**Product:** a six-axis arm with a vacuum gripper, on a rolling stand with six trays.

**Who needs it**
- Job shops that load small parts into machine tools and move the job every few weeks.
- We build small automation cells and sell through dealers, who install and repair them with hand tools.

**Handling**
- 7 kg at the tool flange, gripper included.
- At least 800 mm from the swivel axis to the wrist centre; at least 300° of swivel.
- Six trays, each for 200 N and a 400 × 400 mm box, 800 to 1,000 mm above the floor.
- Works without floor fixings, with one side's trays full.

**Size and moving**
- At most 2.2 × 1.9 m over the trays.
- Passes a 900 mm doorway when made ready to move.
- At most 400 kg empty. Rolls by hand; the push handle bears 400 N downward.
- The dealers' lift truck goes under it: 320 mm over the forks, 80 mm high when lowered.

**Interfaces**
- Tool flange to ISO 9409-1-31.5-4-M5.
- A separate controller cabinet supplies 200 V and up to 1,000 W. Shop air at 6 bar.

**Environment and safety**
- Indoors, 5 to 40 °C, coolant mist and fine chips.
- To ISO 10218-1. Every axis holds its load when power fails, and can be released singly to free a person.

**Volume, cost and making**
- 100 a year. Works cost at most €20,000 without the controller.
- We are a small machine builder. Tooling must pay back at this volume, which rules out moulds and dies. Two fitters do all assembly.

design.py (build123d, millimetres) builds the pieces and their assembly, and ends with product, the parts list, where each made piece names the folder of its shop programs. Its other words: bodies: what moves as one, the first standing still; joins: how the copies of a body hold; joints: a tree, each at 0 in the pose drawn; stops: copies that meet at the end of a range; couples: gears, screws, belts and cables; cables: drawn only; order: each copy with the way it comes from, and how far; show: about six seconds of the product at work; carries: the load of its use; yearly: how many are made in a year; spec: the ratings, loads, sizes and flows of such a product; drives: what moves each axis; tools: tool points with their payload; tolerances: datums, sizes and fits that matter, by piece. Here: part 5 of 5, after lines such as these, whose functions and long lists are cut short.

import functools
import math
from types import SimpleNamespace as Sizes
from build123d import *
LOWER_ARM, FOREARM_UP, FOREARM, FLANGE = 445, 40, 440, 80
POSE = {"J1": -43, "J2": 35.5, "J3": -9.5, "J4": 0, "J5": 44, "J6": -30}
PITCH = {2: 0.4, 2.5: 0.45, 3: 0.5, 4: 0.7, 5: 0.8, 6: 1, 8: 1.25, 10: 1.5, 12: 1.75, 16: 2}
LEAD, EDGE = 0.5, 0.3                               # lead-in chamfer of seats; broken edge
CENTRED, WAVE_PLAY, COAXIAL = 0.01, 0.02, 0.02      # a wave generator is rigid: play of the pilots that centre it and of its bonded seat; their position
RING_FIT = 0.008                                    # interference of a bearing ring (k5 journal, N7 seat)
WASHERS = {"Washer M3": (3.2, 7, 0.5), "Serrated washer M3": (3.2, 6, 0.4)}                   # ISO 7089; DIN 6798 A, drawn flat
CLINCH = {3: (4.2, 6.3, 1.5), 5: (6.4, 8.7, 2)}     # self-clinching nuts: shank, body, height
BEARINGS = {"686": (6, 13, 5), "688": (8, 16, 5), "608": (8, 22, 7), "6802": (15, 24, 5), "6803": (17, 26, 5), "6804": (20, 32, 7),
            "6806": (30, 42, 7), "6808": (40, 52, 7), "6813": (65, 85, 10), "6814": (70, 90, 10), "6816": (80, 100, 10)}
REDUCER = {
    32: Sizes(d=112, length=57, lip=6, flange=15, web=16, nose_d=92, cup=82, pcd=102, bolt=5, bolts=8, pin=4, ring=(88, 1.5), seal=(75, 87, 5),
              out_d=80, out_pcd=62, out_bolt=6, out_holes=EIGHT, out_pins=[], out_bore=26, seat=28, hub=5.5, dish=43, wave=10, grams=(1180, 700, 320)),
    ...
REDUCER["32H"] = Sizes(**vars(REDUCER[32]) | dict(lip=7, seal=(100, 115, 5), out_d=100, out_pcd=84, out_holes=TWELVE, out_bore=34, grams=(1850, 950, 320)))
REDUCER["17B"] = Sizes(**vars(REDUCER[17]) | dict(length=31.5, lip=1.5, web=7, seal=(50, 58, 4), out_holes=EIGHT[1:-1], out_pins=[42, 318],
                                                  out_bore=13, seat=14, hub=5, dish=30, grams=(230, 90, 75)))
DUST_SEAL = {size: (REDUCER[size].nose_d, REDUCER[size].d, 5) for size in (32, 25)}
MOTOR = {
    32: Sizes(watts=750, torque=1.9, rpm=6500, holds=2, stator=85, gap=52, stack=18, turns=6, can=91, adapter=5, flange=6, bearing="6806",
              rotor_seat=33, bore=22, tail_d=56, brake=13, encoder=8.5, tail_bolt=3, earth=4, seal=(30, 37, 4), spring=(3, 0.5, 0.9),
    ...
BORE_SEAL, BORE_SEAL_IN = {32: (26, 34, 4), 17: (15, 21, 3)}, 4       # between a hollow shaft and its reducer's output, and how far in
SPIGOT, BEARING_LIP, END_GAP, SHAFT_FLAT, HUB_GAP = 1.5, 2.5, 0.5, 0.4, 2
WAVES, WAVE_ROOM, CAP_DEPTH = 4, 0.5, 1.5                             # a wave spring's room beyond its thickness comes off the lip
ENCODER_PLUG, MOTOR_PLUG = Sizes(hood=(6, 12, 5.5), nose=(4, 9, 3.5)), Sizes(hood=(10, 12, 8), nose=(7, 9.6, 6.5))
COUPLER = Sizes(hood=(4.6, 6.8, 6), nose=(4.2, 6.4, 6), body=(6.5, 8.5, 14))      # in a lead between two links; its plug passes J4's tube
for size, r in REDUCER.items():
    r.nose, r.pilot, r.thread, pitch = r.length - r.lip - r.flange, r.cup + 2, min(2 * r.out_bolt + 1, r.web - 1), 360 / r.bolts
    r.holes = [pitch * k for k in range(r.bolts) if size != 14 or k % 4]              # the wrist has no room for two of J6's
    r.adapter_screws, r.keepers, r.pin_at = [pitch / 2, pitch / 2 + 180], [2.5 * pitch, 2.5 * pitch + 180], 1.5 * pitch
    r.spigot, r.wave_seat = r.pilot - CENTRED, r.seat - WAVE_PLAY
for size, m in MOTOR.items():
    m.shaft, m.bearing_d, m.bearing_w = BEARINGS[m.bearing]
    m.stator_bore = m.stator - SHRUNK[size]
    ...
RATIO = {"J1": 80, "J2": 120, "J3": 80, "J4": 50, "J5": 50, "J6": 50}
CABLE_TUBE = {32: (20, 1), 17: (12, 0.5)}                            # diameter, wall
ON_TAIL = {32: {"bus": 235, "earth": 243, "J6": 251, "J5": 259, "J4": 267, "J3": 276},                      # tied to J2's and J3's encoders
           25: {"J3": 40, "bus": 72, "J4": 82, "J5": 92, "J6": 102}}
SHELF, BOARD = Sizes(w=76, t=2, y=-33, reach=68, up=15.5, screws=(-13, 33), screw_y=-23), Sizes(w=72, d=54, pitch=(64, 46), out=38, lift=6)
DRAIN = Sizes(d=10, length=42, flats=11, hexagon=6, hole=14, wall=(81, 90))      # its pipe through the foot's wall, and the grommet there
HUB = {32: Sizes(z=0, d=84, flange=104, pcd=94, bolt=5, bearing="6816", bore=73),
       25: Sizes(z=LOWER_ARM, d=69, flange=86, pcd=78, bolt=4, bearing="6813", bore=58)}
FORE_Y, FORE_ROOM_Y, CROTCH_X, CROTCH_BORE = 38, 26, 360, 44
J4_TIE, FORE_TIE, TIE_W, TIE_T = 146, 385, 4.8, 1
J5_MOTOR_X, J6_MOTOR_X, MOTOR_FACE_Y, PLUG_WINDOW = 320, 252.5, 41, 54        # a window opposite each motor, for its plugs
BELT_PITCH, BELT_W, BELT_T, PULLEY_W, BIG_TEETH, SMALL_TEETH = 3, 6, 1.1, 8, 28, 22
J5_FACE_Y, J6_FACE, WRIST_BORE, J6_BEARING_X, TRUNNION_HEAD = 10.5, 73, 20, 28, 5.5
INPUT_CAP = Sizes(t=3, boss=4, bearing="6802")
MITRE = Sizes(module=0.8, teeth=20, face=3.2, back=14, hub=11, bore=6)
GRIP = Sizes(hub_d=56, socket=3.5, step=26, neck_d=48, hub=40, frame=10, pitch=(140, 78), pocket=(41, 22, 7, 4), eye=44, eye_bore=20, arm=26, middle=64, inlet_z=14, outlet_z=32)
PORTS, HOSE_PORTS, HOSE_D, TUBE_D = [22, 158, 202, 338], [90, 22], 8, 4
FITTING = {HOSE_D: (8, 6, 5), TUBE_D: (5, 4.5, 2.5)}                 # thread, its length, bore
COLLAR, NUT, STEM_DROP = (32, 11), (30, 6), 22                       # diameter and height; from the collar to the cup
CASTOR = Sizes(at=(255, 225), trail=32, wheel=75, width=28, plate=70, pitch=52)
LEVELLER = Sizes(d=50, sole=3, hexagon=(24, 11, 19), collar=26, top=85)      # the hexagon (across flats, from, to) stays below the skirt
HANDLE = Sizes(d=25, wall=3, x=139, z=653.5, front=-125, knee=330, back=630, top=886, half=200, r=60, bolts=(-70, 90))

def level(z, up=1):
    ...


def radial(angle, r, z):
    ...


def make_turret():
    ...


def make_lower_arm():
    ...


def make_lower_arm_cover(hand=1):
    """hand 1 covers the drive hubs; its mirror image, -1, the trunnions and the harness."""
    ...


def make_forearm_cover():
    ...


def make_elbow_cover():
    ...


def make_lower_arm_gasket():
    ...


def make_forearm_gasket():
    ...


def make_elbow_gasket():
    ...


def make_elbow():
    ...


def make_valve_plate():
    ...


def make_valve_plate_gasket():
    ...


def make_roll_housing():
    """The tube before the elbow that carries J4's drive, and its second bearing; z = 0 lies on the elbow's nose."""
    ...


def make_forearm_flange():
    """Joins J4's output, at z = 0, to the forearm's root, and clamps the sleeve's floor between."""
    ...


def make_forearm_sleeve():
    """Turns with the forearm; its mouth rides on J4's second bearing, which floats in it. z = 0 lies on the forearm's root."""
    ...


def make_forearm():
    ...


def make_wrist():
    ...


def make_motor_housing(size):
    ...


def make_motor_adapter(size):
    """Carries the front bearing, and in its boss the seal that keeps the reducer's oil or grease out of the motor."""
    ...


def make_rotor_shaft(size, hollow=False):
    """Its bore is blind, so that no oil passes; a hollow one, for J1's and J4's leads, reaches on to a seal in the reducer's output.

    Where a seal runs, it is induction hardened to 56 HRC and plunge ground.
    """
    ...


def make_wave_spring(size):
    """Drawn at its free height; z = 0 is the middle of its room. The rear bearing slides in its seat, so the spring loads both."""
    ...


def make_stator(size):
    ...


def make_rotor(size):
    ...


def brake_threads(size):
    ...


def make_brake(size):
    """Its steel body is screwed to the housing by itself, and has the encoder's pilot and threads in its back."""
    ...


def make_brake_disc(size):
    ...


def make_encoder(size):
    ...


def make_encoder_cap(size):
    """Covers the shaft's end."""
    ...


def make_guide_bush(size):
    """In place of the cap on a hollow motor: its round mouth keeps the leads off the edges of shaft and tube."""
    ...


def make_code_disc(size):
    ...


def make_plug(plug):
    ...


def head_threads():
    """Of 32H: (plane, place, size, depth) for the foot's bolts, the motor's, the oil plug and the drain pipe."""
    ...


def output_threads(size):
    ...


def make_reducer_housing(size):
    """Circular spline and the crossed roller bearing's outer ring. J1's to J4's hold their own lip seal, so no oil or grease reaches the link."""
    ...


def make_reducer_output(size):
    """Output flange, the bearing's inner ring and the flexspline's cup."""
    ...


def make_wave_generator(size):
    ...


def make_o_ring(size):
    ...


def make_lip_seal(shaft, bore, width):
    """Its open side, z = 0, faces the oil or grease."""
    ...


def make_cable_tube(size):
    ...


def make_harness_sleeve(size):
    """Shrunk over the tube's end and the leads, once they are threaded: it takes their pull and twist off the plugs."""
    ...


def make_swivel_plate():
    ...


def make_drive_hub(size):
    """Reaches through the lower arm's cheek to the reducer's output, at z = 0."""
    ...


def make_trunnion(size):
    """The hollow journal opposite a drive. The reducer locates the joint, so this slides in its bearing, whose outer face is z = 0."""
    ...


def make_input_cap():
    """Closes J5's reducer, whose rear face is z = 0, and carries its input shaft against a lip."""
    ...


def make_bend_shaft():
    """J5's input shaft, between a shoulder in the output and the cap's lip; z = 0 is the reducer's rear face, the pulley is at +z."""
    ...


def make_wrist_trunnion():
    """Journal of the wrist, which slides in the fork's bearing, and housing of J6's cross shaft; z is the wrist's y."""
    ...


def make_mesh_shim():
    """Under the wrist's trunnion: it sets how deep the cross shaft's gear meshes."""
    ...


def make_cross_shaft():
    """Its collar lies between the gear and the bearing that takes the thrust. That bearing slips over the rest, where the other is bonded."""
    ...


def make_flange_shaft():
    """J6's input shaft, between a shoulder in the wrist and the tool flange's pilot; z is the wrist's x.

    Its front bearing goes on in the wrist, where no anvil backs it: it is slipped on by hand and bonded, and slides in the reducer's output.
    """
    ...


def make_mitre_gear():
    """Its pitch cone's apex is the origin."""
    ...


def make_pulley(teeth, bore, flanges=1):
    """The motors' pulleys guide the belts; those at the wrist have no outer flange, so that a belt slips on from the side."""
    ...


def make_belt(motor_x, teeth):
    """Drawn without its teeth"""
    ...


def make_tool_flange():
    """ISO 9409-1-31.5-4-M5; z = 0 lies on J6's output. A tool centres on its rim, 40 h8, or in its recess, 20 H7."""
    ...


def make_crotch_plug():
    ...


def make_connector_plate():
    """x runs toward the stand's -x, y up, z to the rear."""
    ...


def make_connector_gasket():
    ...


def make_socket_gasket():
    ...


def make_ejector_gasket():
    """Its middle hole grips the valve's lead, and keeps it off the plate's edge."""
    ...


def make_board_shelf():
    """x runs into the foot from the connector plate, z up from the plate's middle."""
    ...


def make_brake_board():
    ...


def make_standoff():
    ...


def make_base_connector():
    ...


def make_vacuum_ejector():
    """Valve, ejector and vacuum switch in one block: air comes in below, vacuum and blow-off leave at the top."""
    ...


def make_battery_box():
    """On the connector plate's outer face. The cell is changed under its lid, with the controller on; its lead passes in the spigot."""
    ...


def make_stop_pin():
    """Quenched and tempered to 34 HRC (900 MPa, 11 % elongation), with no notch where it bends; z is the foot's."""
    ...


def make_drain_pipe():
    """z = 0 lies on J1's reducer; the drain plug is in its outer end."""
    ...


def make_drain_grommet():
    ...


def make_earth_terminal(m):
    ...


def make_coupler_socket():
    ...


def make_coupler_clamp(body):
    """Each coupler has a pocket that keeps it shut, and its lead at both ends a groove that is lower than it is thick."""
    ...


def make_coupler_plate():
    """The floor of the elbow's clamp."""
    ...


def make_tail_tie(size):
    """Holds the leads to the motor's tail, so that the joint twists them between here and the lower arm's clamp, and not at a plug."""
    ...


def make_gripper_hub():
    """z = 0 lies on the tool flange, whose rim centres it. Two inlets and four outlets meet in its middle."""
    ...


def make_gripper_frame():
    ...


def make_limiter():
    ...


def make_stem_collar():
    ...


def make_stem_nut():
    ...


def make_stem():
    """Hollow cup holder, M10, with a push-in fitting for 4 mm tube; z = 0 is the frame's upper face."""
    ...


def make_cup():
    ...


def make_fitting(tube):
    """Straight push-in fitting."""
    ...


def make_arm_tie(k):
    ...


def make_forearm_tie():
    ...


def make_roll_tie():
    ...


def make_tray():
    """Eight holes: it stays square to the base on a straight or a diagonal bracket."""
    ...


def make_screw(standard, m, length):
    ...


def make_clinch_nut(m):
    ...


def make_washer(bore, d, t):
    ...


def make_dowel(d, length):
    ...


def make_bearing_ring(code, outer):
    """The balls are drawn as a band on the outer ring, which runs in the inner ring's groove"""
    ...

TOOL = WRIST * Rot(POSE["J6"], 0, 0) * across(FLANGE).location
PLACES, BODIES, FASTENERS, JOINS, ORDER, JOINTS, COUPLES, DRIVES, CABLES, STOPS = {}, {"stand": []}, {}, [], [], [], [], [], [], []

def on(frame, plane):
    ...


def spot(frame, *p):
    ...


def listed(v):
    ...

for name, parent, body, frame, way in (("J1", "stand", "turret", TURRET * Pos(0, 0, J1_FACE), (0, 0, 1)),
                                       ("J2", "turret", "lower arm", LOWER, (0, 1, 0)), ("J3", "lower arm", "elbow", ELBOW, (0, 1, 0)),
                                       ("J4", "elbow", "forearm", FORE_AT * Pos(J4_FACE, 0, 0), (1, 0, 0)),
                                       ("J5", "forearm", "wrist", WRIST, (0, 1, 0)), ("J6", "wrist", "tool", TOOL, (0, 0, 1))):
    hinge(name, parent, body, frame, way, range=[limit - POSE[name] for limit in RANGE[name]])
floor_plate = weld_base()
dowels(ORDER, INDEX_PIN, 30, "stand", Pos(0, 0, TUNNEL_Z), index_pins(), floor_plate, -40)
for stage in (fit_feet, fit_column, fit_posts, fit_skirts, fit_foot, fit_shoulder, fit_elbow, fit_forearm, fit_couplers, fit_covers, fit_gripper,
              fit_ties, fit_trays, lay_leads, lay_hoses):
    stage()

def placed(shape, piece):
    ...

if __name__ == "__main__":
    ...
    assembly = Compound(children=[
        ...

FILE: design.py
        *placed(make_earth_terminal(4), "Earth terminal"),  # Earth terminal
        *placed(make_rotor_shaft(32, True), "Rotor shaft 32H"),  # Rotor shaft 32H
        *placed(make_rotor(32), "Rotor 32"),  # Rotor 32
        *placed(make_bearing_ring("6806", False), "Bearing 6806 inner ring"),  # Bearing 6806 inner ring
        *placed(make_bearing_ring("6806", True), "Bearing 6806 outer ring"),  # Bearing 6806 outer ring
        *placed(make_motor_housing(32), "Motor housing 32"),  # Motor housing 32
        *placed(make_stator(32), "Stator 32"),  # Stator 32
        *placed(make_wave_spring(32), "Wave spring 32"),  # Wave spring 32
        *placed(make_motor_adapter(32), "Motor adapter 32"),  # Motor adapter 32
        *placed(make_lip_seal(*MOTOR[32].seal), "Shaft seal 30"),  # Shaft seal 30
        *placed(make_brake(32), "Brake 32"),  # Brake 32
        *placed(make_brake_disc(32), "Brake disc 32"),  # Brake disc 32
        *placed(make_encoder(32), "Encoder 32"),  # Encoder 32
        *placed(make_code_disc(32), "Code disc 32"),  # Code disc 32
        *placed(make_guide_bush(32), "Guide bush 32"),  # Guide bush 32
        *placed(make_o_ring(32), "O-ring 32"),  # O-ring 32
        *placed(make_reducer_housing("32H"), "Reducer housing 32H i80"),  # Reducer housing 32H i80
        *placed(make_reducer_output("32H"), "Reducer output 32H i80"),  # Reducer output 32H i80
        *placed(make_wave_generator("32H"), "Wave generator 32H i80"),  # Wave generator 32H i80
        *placed(make_lip_seal(*BORE_SEAL[32]), "Shaft seal 26"),  # Shaft seal 26
        *placed(make_lip_seal(*REDUCER["32H"].seal), "Lip seal 32H"),  # Lip seal 32H
        *placed(make_swivel_plate(), "Swivel plate"),  # Swivel plate
        *placed(make_cable_tube(32), "Cable tube 32"),  # Cable tube 32
        *placed(make_harness_sleeve(32), "Harness sleeve 32"),  # Harness sleeve 32
        *placed(make_turret(), "Turret"),  # Turret
        *placed(make_drain_grommet(), "Drain grommet"),  # Drain grommet
        *placed(make_drain_pipe(), "Drain pipe"),  # Drain pipe
        *placed(make_plug(MOTOR_PLUG), "Motor plug"),  # Motor plug
        *placed(make_plug(ENCODER_PLUG), "Encoder plug"),  # Encoder plug
        *placed(make_board_shelf(), "Board shelf"),  # Board shelf
        *placed(make_standoff(), "Standoff"),  # Standoff
        *placed(make_clinch_nut(3), "Clinch nut 3"),  # Clinch nut 3
        *placed(make_brake_board(), "Brake board"),  # Brake board
        *placed(make_connector_plate(), "Connector plate"),  # Connector plate
        *placed(make_battery_box(), "Battery box"),  # Battery box
        *placed(make_socket_gasket(), "Socket gasket"),  # Socket gasket
        *placed(make_base_connector(), "Base connector"),  # Base connector
        *placed(make_ejector_gasket(), "Ejector gasket"),  # Ejector gasket
        *placed(make_vacuum_ejector(), "Vacuum ejector"),  # Vacuum ejector
        *placed(make_connector_gasket(), "Connector gasket"),  # Connector gasket
        *placed(make_stop_pin(), "Stop pin"),  # Stop pin
        *placed(make_rotor_shaft(32), "Rotor shaft 32"),  # Rotor shaft 32
        *placed(make_encoder_cap(32), "Encoder cap 32"),  # Encoder cap 32
        *placed(make_reducer_housing(32), "Reducer housing 32 i120"),  # Reducer housing 32 i120
        *placed(make_reducer_output(32), "Reducer output 32 i120"),  # Reducer output 32 i120
        *placed(make_wave_generator(32), "Wave generator 32 i120"),  # Wave generator 32 i120
        *placed(make_lip_seal(*REDUCER[32].seal), "Lip seal 32"),  # Lip seal 32
        *placed(make_lip_seal(*DUST_SEAL[32]), "Dust seal 32"),  # Dust seal 32

        *placed(make_tail_tie(32), "Tail tie 32"),  # Tail tie 32
        *placed(make_bearing_ring("6816", False), "Bearing 6816 inner ring"),  # Bearing 6816 inner ring
        *placed(make_bearing_ring("6816", True), "Bearing 6816 outer ring"),  # Bearing 6816 outer ring
        *placed(make_lower_arm(), "Lower arm"),  # Lower arm
        *placed(make_drive_hub(32), "Drive hub 32"),  # Drive hub 32
        *placed(make_trunnion(32), "Trunnion 32"),  # Trunnion 32
        *placed(make_elbow(), "Elbow"),  # Elbow
        *placed(make_rotor_shaft(25), "Rotor shaft 25"),  # Rotor shaft 25
        *placed(make_rotor(25), "Rotor 25"),  # Rotor 25
        *placed(make_bearing_ring("6804", False), "Bearing 6804 inner ring"),  # Bearing 6804 inner ring
        *placed(make_bearing_ring("6804", True), "Bearing 6804 outer ring"),  # Bearing 6804 outer ring
        *placed(make_motor_housing(25), "Motor housing 25"),  # Motor housing 25
        *placed(make_stator(25), "Stator 25"),  # Stator 25
        *placed(make_wave_spring(25), "Wave spring 25"),  # Wave spring 25
        *placed(make_motor_adapter(25), "Motor adapter 25"),  # Motor adapter 25
        *placed(make_lip_seal(*MOTOR[25].seal), "Shaft seal 20"),  # Shaft seal 20
        *placed(make_brake(25), "Brake 25"),  # Brake 25
        *placed(make_brake_disc(25), "Brake disc 25"),  # Brake disc 25
        *placed(make_encoder(25), "Encoder 25"),  # Encoder 25
        *placed(make_code_disc(25), "Code disc 25"),  # Code disc 25
        *placed(make_encoder_cap(25), "Encoder cap 25"),  # Encoder cap 25
        *placed(make_o_ring(25), "O-ring 25"),  # O-ring 25
        *placed(make_reducer_housing(25), "Reducer housing 25 i80"),  # Reducer housing 25 i80
        *placed(make_reducer_output(25), "Reducer output 25 i80"),  # Reducer output 25 i80
        *placed(make_wave_generator(25), "Wave generator 25 i80"),  # Wave generator 25 i80
        *placed(make_lip_seal(*REDUCER[25].seal), "Lip seal 25"),  # Lip seal 25
        *placed(make_lip_seal(*DUST_SEAL[25]), "Dust seal 25"),  # Dust seal 25
        *placed(make_tail_tie(25), "Tail tie 25"),  # Tail tie 25
        *placed(make_bearing_ring("6813", False), "Bearing 6813 inner ring"),  # Bearing 6813 inner ring
        *placed(make_bearing_ring("6813", True), "Bearing 6813 outer ring"),  # Bearing 6813 outer ring
        *placed(make_roll_housing(), "Roll housing"),  # Roll housing
        *placed(make_bearing_ring("6814", False), "Bearing 6814 inner ring"),  # Bearing 6814 inner ring
        *placed(make_bearing_ring("6814", True), "Bearing 6814 outer ring"),  # Bearing 6814 outer ring
        *placed(make_rotor_shaft(17, True), "Rotor shaft 17H"),  # Rotor shaft 17H
        *placed(make_rotor(17), "Rotor 17"),  # Rotor 17
        *placed(make_bearing_ring("6803", False), "Bearing 6803 inner ring"),  # Bearing 6803 inner ring
        *placed(make_bearing_ring("6803", True), "Bearing 6803 outer ring"),  # Bearing 6803 outer ring
        *placed(make_motor_housing(17), "Motor housing 17"),  # Motor housing 17
        *placed(make_stator(17), "Stator 17"),  # Stator 17
        *placed(make_wave_spring(17), "Wave spring 17"),  # Wave spring 17
        *placed(make_motor_adapter(17), "Motor adapter 17"),  # Motor adapter 17
        *placed(make_lip_seal(*MOTOR[17].seal), "Shaft seal 17"),  # Shaft seal 17
        *placed(make_earth_terminal(2.5), "Small earth terminal"),  # Small earth terminal
        *placed(make_brake(17), "Brake 17"),  # Brake 17
        *placed(make_brake_disc(17), "Brake disc 17"),  # Brake disc 17
        *placed(make_encoder(17), "Encoder 17"),  # Encoder 17
        *placed(make_code_disc(17), "Code disc 17"),  # Code disc 17
        *placed(make_guide_bush(17), "Guide bush 17"),  # Guide bush 17
        *placed(make_o_ring(17), "O-ring 17"),  # O-ring 17
        *placed(make_reducer_housing(17), "Reducer housing 17 i50"),  # Reducer housing 17 i50
        *placed(make_reducer_output(17), "Reducer output 17 i50"),  # Reducer output 17 i50
        *placed(make_wave_generator(17), "Wave generator 17 i50"),  # Wave generator 17 i50
        *placed(make_lip_seal(*BORE_SEAL[17]), "Shaft seal 15"),  # Shaft seal 15
        *placed(make_lip_seal(*REDUCER[17].seal), "Lip seal 17"),  # Lip seal 17
        *placed(make_drive_hub(25), "Drive hub 25"),  # Drive hub 25
        *placed(make_trunnion(25), "Trunnion 25"),  # Trunnion 25
        *placed(make_forearm_flange(), "Forearm flange"),  # Forearm flange
        *placed(make_cable_tube(17), "Cable tube 17"),  # Cable tube 17
        *placed(make_harness_sleeve(17), "Harness sleeve 17"),  # Harness sleeve 17
        *placed(make_forearm_sleeve(), "Forearm sleeve"),  # Forearm sleeve
        *placed(make_forearm(), "Forearm"),  # Forearm
        *placed(make_crotch_plug(), "Crotch plug"),  # Crotch plug
        *placed(make_flange_shaft(), "Flange shaft"),  # Flange shaft
        *placed(make_bearing_ring("608", False), "Bearing 608 inner ring"),  # Bearing 608 inner ring
        *placed(make_bearing_ring("608", True), "Bearing 608 outer ring"),  # Bearing 608 outer ring
        *placed(make_mitre_gear(), "Mitre gear"),  # Mitre gear
        *placed(make_wrist(), "Wrist"),  # Wrist
        *placed(make_lip_seal(*REDUCER["17B"].seal), "Lip seal 17B"),  # Lip seal 17B
        *placed(make_o_ring(14), "O-ring 14"),  # O-ring 14
        *placed(make_reducer_housing(14), "Reducer housing 14 i50"),  # Reducer housing 14 i50
        *placed(make_reducer_output(14), "Reducer output 14 i50"),  # Reducer output 14 i50
        *placed(make_wave_generator(14), "Wave generator 14 i50"),  # Wave generator 14 i50
        *placed(make_bearing_ring("686", False), "Bearing 686 inner ring"),  # Bearing 686 inner ring
        *placed(make_bearing_ring("686", True), "Bearing 686 outer ring"),  # Bearing 686 outer ring
        *placed(make_lip_seal(*REDUCER[14].seal), "Lip seal 14"),  # Lip seal 14
        *placed(make_tool_flange(), "Tool flange"),  # Tool flange
        *placed(make_bend_shaft(), "Bend shaft"),  # Bend shaft
        *placed(make_bearing_ring("6802", False), "Bearing 6802 inner ring"),  # Bearing 6802 inner ring
        *placed(make_bearing_ring("6802", True), "Bearing 6802 outer ring"),  # Bearing 6802 outer ring
        *placed(make_reducer_housing("17B"), "Reducer housing 17B i50"),  # Reducer housing 17B i50
        *placed(make_reducer_output("17B"), "Reducer output 17B i50"),  # Reducer output 17B i50
        *placed(make_wave_generator("17B"), "Wave generator 17B i50"),  # Wave generator 17B i50
        *placed(make_input_cap(), "Input cap"),  # Input cap
        *placed(make_pulley(BIG_TEETH, REDUCER["17B"].seat), "Pulley 28"),  # Pulley 28
        *placed(make_bearing_ring("6808", False), "Bearing 6808 inner ring"),  # Bearing 6808 inner ring
        *placed(make_bearing_ring("6808", True), "Bearing 6808 outer ring"),  # Bearing 6808 outer ring
        *placed(make_wrist_trunnion(), "Wrist trunnion"),  # Wrist trunnion
        *placed(make_bearing_ring("688", False), "Bearing 688 inner ring"),  # Bearing 688 inner ring
        *placed(make_bearing_ring("688", True), "Bearing 688 outer ring"),  # Bearing 688 outer ring
        *placed(make_cross_shaft(), "Cross shaft"),  # Cross shaft
        *placed(make_mesh_shim(), "Mesh shim"),  # Mesh shim
        *placed(make_pulley(SMALL_TEETH, REDUCER[14].seat), "Pulley 22"),  # Pulley 22
        *placed(make_rotor_shaft(17), "Rotor shaft 17"),  # Rotor shaft 17
        *placed(make_encoder_cap(17), "Encoder cap 17"),  # Encoder cap 17
        *placed(make_pulley(BIG_TEETH, REDUCER[17].seat, 2), "Motor pulley"),  # Motor pulley
        *placed(make_belt(J5_MOTOR_X, BIG_TEETH), "J5 belt"),  # J5 belt
        *placed(make_belt(J6_MOTOR_X, SMALL_TEETH), "J6 belt"),  # J6 belt
        *placed(make_coupler_plate(), "Coupler plate"),  # Coupler plate
        *placed(make_coupler_socket(), "Coupler socket"),  # Coupler socket
        *placed(make_plug(COUPLER), "Coupler plug"),  # Coupler plug
        *placed(make_coupler_clamp("lower arm"), "Lower arm clamp"),  # Lower arm clamp
        *placed(make_coupler_clamp("elbow"), "Elbow clamp"),  # Elbow clamp
        *placed(make_elbow_gasket(), "Elbow gasket"),  # Elbow gasket
        *placed(make_elbow_cover(), "Elbow cover"),  # Elbow cover
        *placed(make_valve_plate_gasket(), "Valve plate gasket"),  # Valve plate gasket
        *placed(make_valve_plate(), "Valve plate"),  # Valve plate
        *placed(make_lower_arm_gasket(), "Lower arm gasket"),  # Lower arm gasket
        *placed(make_lower_arm_cover(1), "Lower arm cover right"),  # Lower arm cover right
        *placed(make_forearm_gasket(), "Forearm gasket"),  # Forearm gasket
        *placed(make_forearm_cover(), "Forearm cover"),  # Forearm cover
        *placed(make_lower_arm_cover(-1), "Lower arm cover left"),  # Lower arm cover left
        *placed(make_gripper_hub(), "Gripper hub"),  # Gripper hub
        *placed(make_fitting(HOSE_D), "Hose fitting"),  # Hose fitting
        *placed(make_fitting(TUBE_D), "Tube fitting"),  # Tube fitting
        *placed(make_gripper_frame(), "Gripper frame"),  # Gripper frame
        *placed(make_limiter(), "Limiter"),  # Limiter
        *placed(make_stem_collar(), "Stem collar"),  # Stem collar
        *placed(make_stem(), "Stem"),  # Stem
        *placed(make_stem_nut(), "Stem nut"),  # Stem nut
        *placed(make_cup(), "Cup"),  # Cup
        *placed(make_arm_tie(0), "Lower tie"),  # Lower tie
        *placed(make_arm_tie(1), "Upper tie"),  # Upper tie
        *placed(make_roll_tie(), "Roll tie"),  # Roll tie
        *placed(make_forearm_tie(), "Forearm tie"),  # Forearm tie
        *placed(make_tray(), "Tray"),  # Tray
        *placed(make_screw("ISO7380", 3, 10), "Button screw M3x10"),  # Button screw M3x10
        *placed(make_screw("ISO7380", 3, 12), "Button screw M3x12"),  # Button screw M3x12
        *placed(make_screw("ISO7380", 3, 6), "Button screw M3x6"),  # Button screw M3x6
        *placed(make_screw("ISO7380", 4, 8), "Button screw M4x8"),  # Button screw M4x8
        *placed(make_screw("ISO7380", 5, 12), "Button screw M5x12"),  # Button screw M5x12
        *placed(make_screw("ISO7380", 5, 16), "Button screw M5x16"),  # Button screw M5x16
        *placed(make_screw("ISO7380", 6, 12), "Button screw M6x12"),  # Button screw M6x12
        *placed(make_screw("ISO7380", 6, 40), "Button screw M6x40"),  # Button screw M6x40
        *placed(make_screw("ISO4762", 10, 20), "Cap screw M10x20"),  # Cap screw M10x20
        *placed(make_screw("ISO4762", 12, 25), "Cap screw M12x25"),  # Cap screw M12x25
        *placed(make_screw("ISO4762", 12, 35), "Cap screw M12x35"),  # Cap screw M12x35
        *placed(make_screw("ISO4762", 2.5, 4), "Cap screw M2.5x4"),  # Cap screw M2.5x4
        *placed(make_screw("ISO4762", 2, 12), "Cap screw M2x12"),  # Cap screw M2x12
        *placed(make_screw("ISO4762", 2, 5), "Cap screw M2x5"),  # Cap screw M2x5
        *placed(make_screw("ISO4762", 2, 8), "Cap screw M2x8"),  # Cap screw M2x8
        *placed(make_screw("ISO4762", 3, 10), "Cap screw M3x10"),  # Cap screw M3x10
        *placed(make_screw("ISO4762", 3, 12), "Cap screw M3x12"),  # Cap screw M3x12
        *placed(make_screw("ISO4762", 3, 14), "Cap screw M3x14"),  # Cap screw M3x14
        *placed(make_screw("ISO4762", 3, 16), "Cap screw M3x16"),  # Cap screw M3x16
        *placed(make_screw("ISO4762", 3, 20), "Cap screw M3x20"),  # Cap screw M3x20
        *placed(make_screw("ISO4762", 3, 22), "Cap screw M3x22"),  # Cap screw M3x22
        *placed(make_screw("ISO4762", 3, 6), "Cap screw M3x6"),  # Cap screw M3x6
        *placed(make_screw("ISO4762", 4, 10), "Cap screw M4x10"),  # Cap screw M4x10
        *placed(make_screw("ISO4762", 4, 12), "Cap screw M4x12"),  # Cap screw M4x12
        *placed(make_screw("ISO4762", 4, 14), "Cap screw M4x14"),  # Cap screw M4x14
        *placed(make_screw("ISO4762", 4, 16), "Cap screw M4x16"),  # Cap screw M4x16
        *placed(make_screw("ISO4762", 4, 20), "Cap screw M4x20"),  # Cap screw M4x20
        *placed(make_screw("ISO4762", 4, 35), "Cap screw M4x35"),  # Cap screw M4x35
        *placed(make_screw("ISO4762", 4, 55), "Cap screw M4x55"),  # Cap screw M4x55
        *placed(make_screw("ISO4762", 4, 8), "Cap screw M4x8"),  # Cap screw M4x8
        *placed(make_screw("ISO4762", 5, 12), "Cap screw M5x12"),  # Cap screw M5x12
        *placed(make_screw("ISO4762", 5, 16), "Cap screw M5x16"),  # Cap screw M5x16
        *placed(make_screw("ISO4762", 5, 20), "Cap screw M5x20"),  # Cap screw M5x20
        *placed(make_screw("ISO4762", 5, 25), "Cap screw M5x25"),  # Cap screw M5x25
        *placed(make_screw("ISO4762", 5, 30), "Cap screw M5x30"),  # Cap screw M5x30
        *placed(make_screw("ISO4762", 5, 40), "Cap screw M5x40"),  # Cap screw M5x40
        *placed(make_screw("ISO4762", 5, 50), "Cap screw M5x50"),  # Cap screw M5x50
        *placed(make_screw("ISO4762", 6, 16), "Cap screw M6x16"),  # Cap screw M6x16
        *placed(make_screw("ISO4762", 6, 25), "Cap screw M6x25"),  # Cap screw M6x25
        *placed(make_screw("ISO10642", 12, 25), "Countersunk screw M12x25"),  # Countersunk screw M12x25
        *placed(make_screw("ISO10642", 6, 16), "Countersunk screw M6x16"),  # Countersunk screw M6x16
        *placed(make_dowel(3, 8), "Dowel 3x8"),  # Dowel 3x8
        *placed(make_dowel(4, 12), "Dowel 4x12"),  # Dowel 4x12
        *placed(make_dowel(4, 16), "Dowel 4x16"),  # Dowel 4x16
        *placed(make_dowel(4, 8), "Dowel 4x8"),  # Dowel 4x8
        *placed(make_dowel(5, 12), "Dowel 5x12"),  # Dowel 5x12
        *placed(make_dowel(6, 12), "Dowel 6x12"),  # Dowel 6x12
        *placed(make_dowel(6, 16), "Dowel 6x16"),  # Dowel 6x16
        *placed(make_dowel(6, 20), "Dowel 6x20"),  # Dowel 6x20
        *placed(make_dowel(8, 30), "Dowel 8x30"),  # Dowel 8x30
        *placed(make_screw("ISO4026", 6, 5), "Plug screw M6x5"),  # Plug screw M6x5
        *placed(make_washer(*WASHERS["Washer M3"]), "Washer M3"),  # Washer M3
        *placed(make_washer(*WASHERS["Serrated washer M3"]), "Serrated washer M3"),  # Serrated washer M3
    ])

RED, BLACK, GREY, ALU, STEEL = "#b4191c paint", "#232426 paint", "#45474a paint", "aluminium", "steel"
CAST, BAR, STRONG, MILD, SHAFT = "aluminium A356", "aluminium 6061-T6", "aluminium 7075-T6", "mild steel S235", "steel C45"
MADE = {
    (MILD, BLACK): ["Deck", "Floor plate", "Web", "Leg", "Corner skirt", "Side skirt", "End skirt", "Column tube", "Column end",
                    "Column panel", "Top plate", "Tunnel wall",
                    "Post", "Post plug", "Bracket side", "Bracket top", "Bracket belly", "Tray pad"],
    (MILD, "blackened steel"): ["Post spacer"],
    (MILD, RED): ["Handle", "Handle bush"],
    (BAR, GREY): ["Tray"],
    ("ASA", "#2b2c2e plastic"): ["Corner bumper", "Lower arm clamp", "Elbow clamp"],
    ("PETG", "#8d8f92 plastic"): ["Gripper frame"],
    (CAST, RED): ["Foot", "Turret", "Lower arm", "Lower arm cover right", "Lower arm cover left", "Elbow", "Elbow cover", "Forearm",
                  "Forearm cover", "Wrist"],
    (BAR, RED): ["Roll housing", "Forearm sleeve", "Valve plate", "Connector plate", "Gripper hub", "Stem collar", "Stem nut"],
    (BAR, ALU): [f"Motor {part} {size}" for part in ("housing", "adapter") for size in MOTOR] + ["Input cap", "Forearm flange"],
    (STRONG, ALU): ["Swivel plate", "Wrist trunnion"] + [f"{part} {size}" for part in ("Drive hub", "Trunnion") for size in HUB],
    ("aluminium 5052-H32", ALU): ["Board shelf", "Coupler plate"],
    (SHAFT, "blackened steel"): [f"Rotor shaft {size}" for size in (*MOTOR, "32H", "17H")] + ["Bend shaft", "Cross shaft", "Flange shaft", "Tool flange"],
    ("stainless steel 304", "stainless steel"): [f"Cable tube {size}" for size in CABLE_TUBE] + ["Mesh shim"],
    ("alloy steel 42CrMo4", "blackened steel"): ["Stop pin"],
    ("rubber NBR", "black rubber"): ["Lower arm gasket", "Forearm gasket", "Elbow gasket", "Valve plate gasket", "Connector gasket", "Socket gasket",
                                     "Ejector gasket"],
    ("FR4", "green plastic"): ["Brake board"],
}
PIECES = {name: {"folder": name.lower().replace(" ", "_"), "material": material, "finish": finish} for (material, finish), names in MADE.items()
          for name in names}
PIECES.update({name: {"bought": standard, "finish": "blackened steel"} for name, standard in FASTENERS.items()})
PIECES["Dowel 6x12"]["finish"] = RED                # J1's zero marks, painted like the foot
PIECES.update({f"Bearing {code} {part} ring": {"bought": f"BEARING {code}"} for code in BEARINGS for part in ("inner", "outer")})


def bought(piece, name, material, finish, grams, **more):
    PIECES[piece] = {"bought": name, "material": material, "finish": finish, "grams": grams, **more}


def male(m, z0, z1):
    return [{"male": True, "d": m, "pitch": PITCH[m], "from": [0, 0, z0], "to": [0, 0, z1]}]


def female(threads):
    return [{"male": False, "d": m, "pitch": PITCH[m], "from": listed(plane.from_local_coords(p)), "to": listed(plane.from_local_coords((*p, -depth)))}
            for plane, p, m, depth in threads]


for code, grams in (("688", 4), ("6802", 7), ("6806", 24), ("6808", 33), ("6813", 126), ("6814", 134), ("6816", 150)):
    for part, share in (("inner", 0.35), ("outer", 0.65)):
        bought(f"Bearing {code} {part} ring", "sealed thin-section ball bearing {}-2RS, {} x {} x {}".format(code, *BEARINGS[code]),
               "bearing steel 100Cr6", STEEL, round(share * grams, 1))
for joint, size, kind in (("J1", "32H", "oil bath, large"), ("J2", 32, "oil bath,"), ("J3", 25, "greased,"), ("J4", 17, "greased,"),
                          ("J5", "17B", "greased, narrow"), ("J6", 14, "greased, narrow")):
    r, name = REDUCER[size], f"{size} i{RATIO[joint]}"
    unit = f"strain wave reducer size {str(size)[:2]}, {RATIO[joint]}:1, {kind} crossed roller bearing"
    bought(f"Reducer housing {name}", unit, STEEL, "blackened steel", r.grams[0], **({"threads": female(head_threads())} if size == "32H" else {}))
    bought(f"Reducer output {name}", unit, STEEL, STEEL, r.grams[1], threads=female(output_threads(size)))
    bought(f"Wave generator {name}", unit, STEEL, STEEL, r.grams[2])
    bought(f"Lip seal {size}", "lip seal {} x {} x {}, NBR".format(*r.seal), "rubber NBR", "black rubber", round((r.seal[1] ** 2 - r.seal[0] ** 2) / 450 + 1))
for size, seal in DUST_SEAL.items():
    bought(f"Dust seal {size}", "lip seal {} x {} x {}, NBR".format(*seal), "rubber NBR", "black rubber", round((seal[1] ** 2 - seal[0] ** 2) / 450 + 1))
for size in (32, 25, 17, 14):
    PIECES[f"O-ring {size}"] = {"bought": "ORING {}x{}".format(*REDUCER[size].ring)}
for seal in [m.seal for m in MOTOR.values()] + list(BORE_SEAL.values()):
    bought(f"Shaft seal {seal[0]}", "shaft seal {} x {} x {}, FKM".format(*seal), "rubber FKM", "black rubber", round(seal[0] / 14, 1))
for size, m in MOTOR.items():
    motor = f"frameless AC servo motor {m.stator} x {m.stack}, 200 V {m.watts} W, {m.torque} N m, to {m.rpm} rpm, potted, with thermal protector"
    brake = f"spring-applied brake {m.tail_d} mm, {m.holds} N m, 24 V " + ("5 W" if size == 17 else "8 W, with motor socket")
    encoder = f"absolute bus encoder {m.tail_d} mm, metal body, 20 bit, multi-turn, 5 V, backup from 2.5 V" + ", with motor socket" * (size == 17)
    width, t, squeeze = m.spring
    bought(f"Wave spring {size}", f"bearing preload wave spring for a {m.bearing_d} mm bore, {width} x {t}, {WAVES} waves, {m.spring_room + squeeze:g} high",
           "spring steel", STEEL, round(m.bearing_d * width * t / 44, 1), flexible=True)
    bought(f"Stator {size}", motor, STEEL, "copper", m.grams[0])
    bought(f"Rotor {size}", motor, STEEL, STEEL, m.grams[1])
    bought(f"Brake {size}", brake, STEEL, "zinc steel", round(0.91 * m.grams[2]), threads=female(brake_threads(size)))
    bought(f"Brake disc {size}", brake, STEEL, STEEL, round(0.09 * m.grams[2]))
    bought(f"Encoder {size}", encoder, ALU, ALU, round(0.9 * m.grams[3]))
    bought(f"Code disc {size}", encoder, ALU, ALU, round(0.1 * m.grams[3]))
    bought(f"Encoder cap {size}", f"dust cap for a {m.tail_d} mm encoder", "PA6", "black plastic", round(size / 18, 1))
for size in ON_TAIL:
    bought(f"Tail tie {size}", f"heat-resistant cable tie {4 * MOTOR[size].tail_d + 26} x {TIE_W}", "PA6", "black plastic", 1.2, flexible=True)
for joint, x, teeth in (("J5", J5_MOTOR_X, BIG_TEETH), ("J6", J6_MOTOR_X, SMALL_TEETH)):
    bought(f"{joint} belt", f"toothed belt S3M, {2 * (FOREARM - x) + (BIG_TEETH + teeth) * BELT_PITCH / 2:.0f} x {BELT_W}", "rubber CR",
           "black rubber", 5)
for part, finish, grams in (("plate", "zinc steel", 150), ("fork", "blackened steel", 200), ("wheel", "black plastic", 220)):
    bought(f"Castor {part}", f"swivel castor {CASTOR.wheel} mm, {CASTOR.trail} trail, polyurethane wheel on ball bearings, 200 kg", STEEL, finish, grams)
for piece, teeth, flanges in (("Motor pulley", BIG_TEETH, "two flanges"), ("Pulley 28", BIG_TEETH, "one flange"),
                              ("Pulley 22", SMALL_TEETH, "one flange")):
    bought(piece, f"timing pulley S3M, {teeth} teeth, {flanges}, D bore", ALU, ALU, 8)
for piece, tube in (("Hose fitting", HOSE_D), ("Tube fitting", TUBE_D)):
    m, length, _ = FITTING[tube]
    bought(piece, f"push-in fitting M{m} for {tube} mm tube, thread coated with sealant", "brass", "chrome", tube, threads=male(m, 0, -length))
for piece, name in (("Lower tie", 400), ("Upper tie", 370), ("Roll tie", 360), ("Forearm tie", 300)):
    bought(piece, f"cable tie {name} x {TIE_W}", "PA6", "black plastic", 2, flexible=True)
bought("Mitre gear", f"hardened mitre gear, module {MITRE.module}, {MITRE.teeth} teeth, D bore", STEEL, STEEL, 6)
bought("Motor plug", "keyed crimp plug, 2 x 3 poles at 3 mm, 600 V 8.5 A (13 A peak)", "PBT-GF30 V0", "black plastic", 2)
bought("Encoder plug", "keyed crimp plug, 2 x 6 poles at 1.25 mm, 50 V 1 A", "PBT-GF30 V0", "black plastic", 0.7)
for half, grams in (("socket", 1.2), ("plug", 0.6)):
    bought(f"Coupler {half}", f"coded in-line crimp {half}, 2 x 3 poles at 2 mm, 300 V 3 A (8 A peak)", "PBT-GF30 V0", "black plastic", grams)
bought("Battery box", "sealed battery box with screw lid, gasket and diode, and a lithium cell ER17335, 3.6 V 2.1 Ah", "PA6", "black plastic", 32)
bought("Base connector", "sealed circular connector, shell 25, 43 poles (20 of 13 A), 250 V, with leading earth contact", ALU, "zinc steel", 110)
bought("Vacuum ejector", "compact vacuum ejector with suction and blow-off valves and vacuum switch, 24 V 3 W", ALU, "#3a3b3d plastic", 95)
LEVELLING_FOOT = f"levelling foot M16 with {LEVELLER.d} mm pad, non-slip rubber sole and thread-locking patch"
bought("Levelling foot", LEVELLING_FOOT, STEEL, "blackened steel", 250, threads=male(16, LEVELLER.collar, LEVELLER.top))
bought("Foot sole", LEVELLING_FOOT, "rubber NBR", "black rubber", 7)
bought("Handle plug", f"ribbed tube plug {HANDLE.d} x {HANDLE.wall}", "LDPE", "#b4191c plastic", 3)
bought("Crotch plug", f"blanking plug {CROTCH_BORE} mm", "rubber NBR", "black rubber", 5)
bought("Drain pipe", f"oil line extension M6 x {DRAIN.length}, male and female, thread coated with sealant", STEEL, "zinc steel", 24,
       threads=male(6, 0, -5) + female([(level(DRAIN.length), (0, 0), 6, 7)]))
bought("Drain grommet", f"push-in grommet {DRAIN.d} mm for a {DRAIN.hole} mm hole", "rubber NBR", "black rubber", 1.2)
bought("Serrated washer M3", "serrated lock washer DIN 6798 A 3.2", "spring steel", "zinc steel", 0.06)
bought("Earth terminal", "serrated ring terminal M4 for 1.5 mm2", "copper", "zinc steel", 1)
bought("Small earth terminal", "serrated ring terminal M2.5 for 0.2 mm2", "copper", "zinc steel", 0.3)
for size, (d, _) in CABLE_TUBE.items():
    bought(f"Harness sleeve {size}", f"heat-shrink strain relief sleeve for {d} mm", "rubber EPDM", "black rubber", round(d / 11, 1))
    bought(f"Guide bush {size}", f"cable bush with a rounded mouth, for a {d} mm tube", "acetal (POM)", "black plastic", round(d / 8, 1))
bought("Limiter", "headed, knurled compression limiter M5", "brass", "brass", 1.5)
bought("Stem", "hollow suction cup holder M10 with 4 mm push-in fitting", ALU, "#6d6f72 paint", 16, threads=male(10, -12, GRIP.frame + COLLAR[1] + 1))
bought("Cup", "flat suction cup 65 mm, 24 high, for an 8 mm nipple", "rubber NBR", "#4a4b4d rubber", 13)
PIECES.update({f"Clinch nut {m}": {"bought": f"CLINCH M{m}"} for m in CLINCH})
PIECES["Washer M3"] = {"bought": "ISO7089 M3"}
PIECES["Standoff"] = {"bought": f"STANDOFF M3x{BOARD.lift + SHELF.t}"}


def coaxial(*rounds):
    """The faces (diameter, z, band) that centre an input shaft in its reducer. The first is the spigot: it and the face round it are the datums."""
    features = [{"at": [-d / 2, 0, z], "size": band, "position": COAXIAL} for d, z, band in rounds]
    return {"datums": [[-rounds[0][0] / 2 - 1, 0, 0], features[0]["at"]], "features": features}


TOLERANCES = {f"Motor adapter {size}": coaxial((REDUCER[size].spigot, LEAD, "js6"), (m.stator_bore - CENTRED, -m.adapter - LEAD, "js6"),
                                               (m.bearing_d - RING_FIT, -m.bearing_w / 2, "H7")) for size, m in MOTOR.items()}
TOLERANCES["Input cap"] = coaxial((REDUCER["17B"].spigot, -LEAD, "js6"), (BEARINGS[INPUT_CAP.bearing][1] - RING_FIT, -SPIGOT, "H7"))
for piece, size, rear_face, way in (("Rotor shaft 32H", "32H", 0, 1), ("Rotor shaft 32", 32, 0, 1), ("Rotor shaft 25", 25, 0, 1), ("Rotor shaft 17H", 17, 0, 1),
                                    ("Bend shaft", "17B", 0, -1), ("Flange shaft", 14, J6_FACE - REDUCER[14].length, 1)):
    r = REDUCER[size]
    TOLERANCES[piece] = {"features": [{"at": [-r.wave_seat / 2, 0, rear_face + way * (r.hub + r.wave / 2)], "size": "js5"}]}


def port_mouth(angle, d, z):
    return listed(spot(on(TOOL, radial(angle, d / 2, z)), 0, 0, 8))


ABOVE, DOWN = {"J2": 2, "J3": -6, "J5": 24}, {"J2": 12.5, "J3": -5, "J5": 12.5}
product = {
    "name": "Six-axis arm on a mobile stand",
    "yearly": 100,
    "pieces": PIECES,
    "bodies": BODIES,
    "joins": JOINS,
    "tolerances": TOLERANCES,
    "joints": JOINTS,
    "stops": STOPS,
    "couples": COUPLES,
    "drives": DRIVES,
    "tools": [{"on": "Tool flange-1", "at": listed(TOOL.position), "payload_kg": 7}],
    "cables": CABLES,
    "order": ORDER,
    "carries": [{"on": ["Tray-2"], "newtons": 200}],
    "show": [{"move": {"J1": -47, "J6": 30, **ABOVE}, "seconds": 0.9}, {"move": DOWN, "seconds": 0.6}, {"move": ABOVE, "seconds": 0.5},
             {"move": {"J1": 43, "J2": -30, "J3": 5, "J4": 70, "J5": -25, "J6": -50}, "seconds": 1},
             {"move": {"J1": 133, "J4": 0, "J6": 30, **ABOVE}, "seconds": 1},
             {"move": DOWN, "seconds": 0.6}, {"move": ABOVE, "seconds": 0.5}, {"move": {joint: 0 for joint in POSE}, "seconds": 1.2}],
    "spec": {"grams": 34000 + 700 + 270000, "volts": 200, "watts": 1000,
             "loads": [{"on": "Handle-1", "newtons": 400, "way": [0, 0, -1], "at": [0, HANDLE.back, HANDLE.top]},
                       {"on": "Stop pin-1", "newtons": 15400, "way": [1, 0, 0]}],       # at which it is made to bend, met at full speed
             "flows": [{"of": "air", "bar": 0.8, "in": port_mouth(HOSE_PORTS[0], GRIP.hub_d, GRIP.inlet_z),
                        "out": port_mouth(PORTS[0], GRIP.neck_d, GRIP.outlet_z), "bore": 2}]},
}
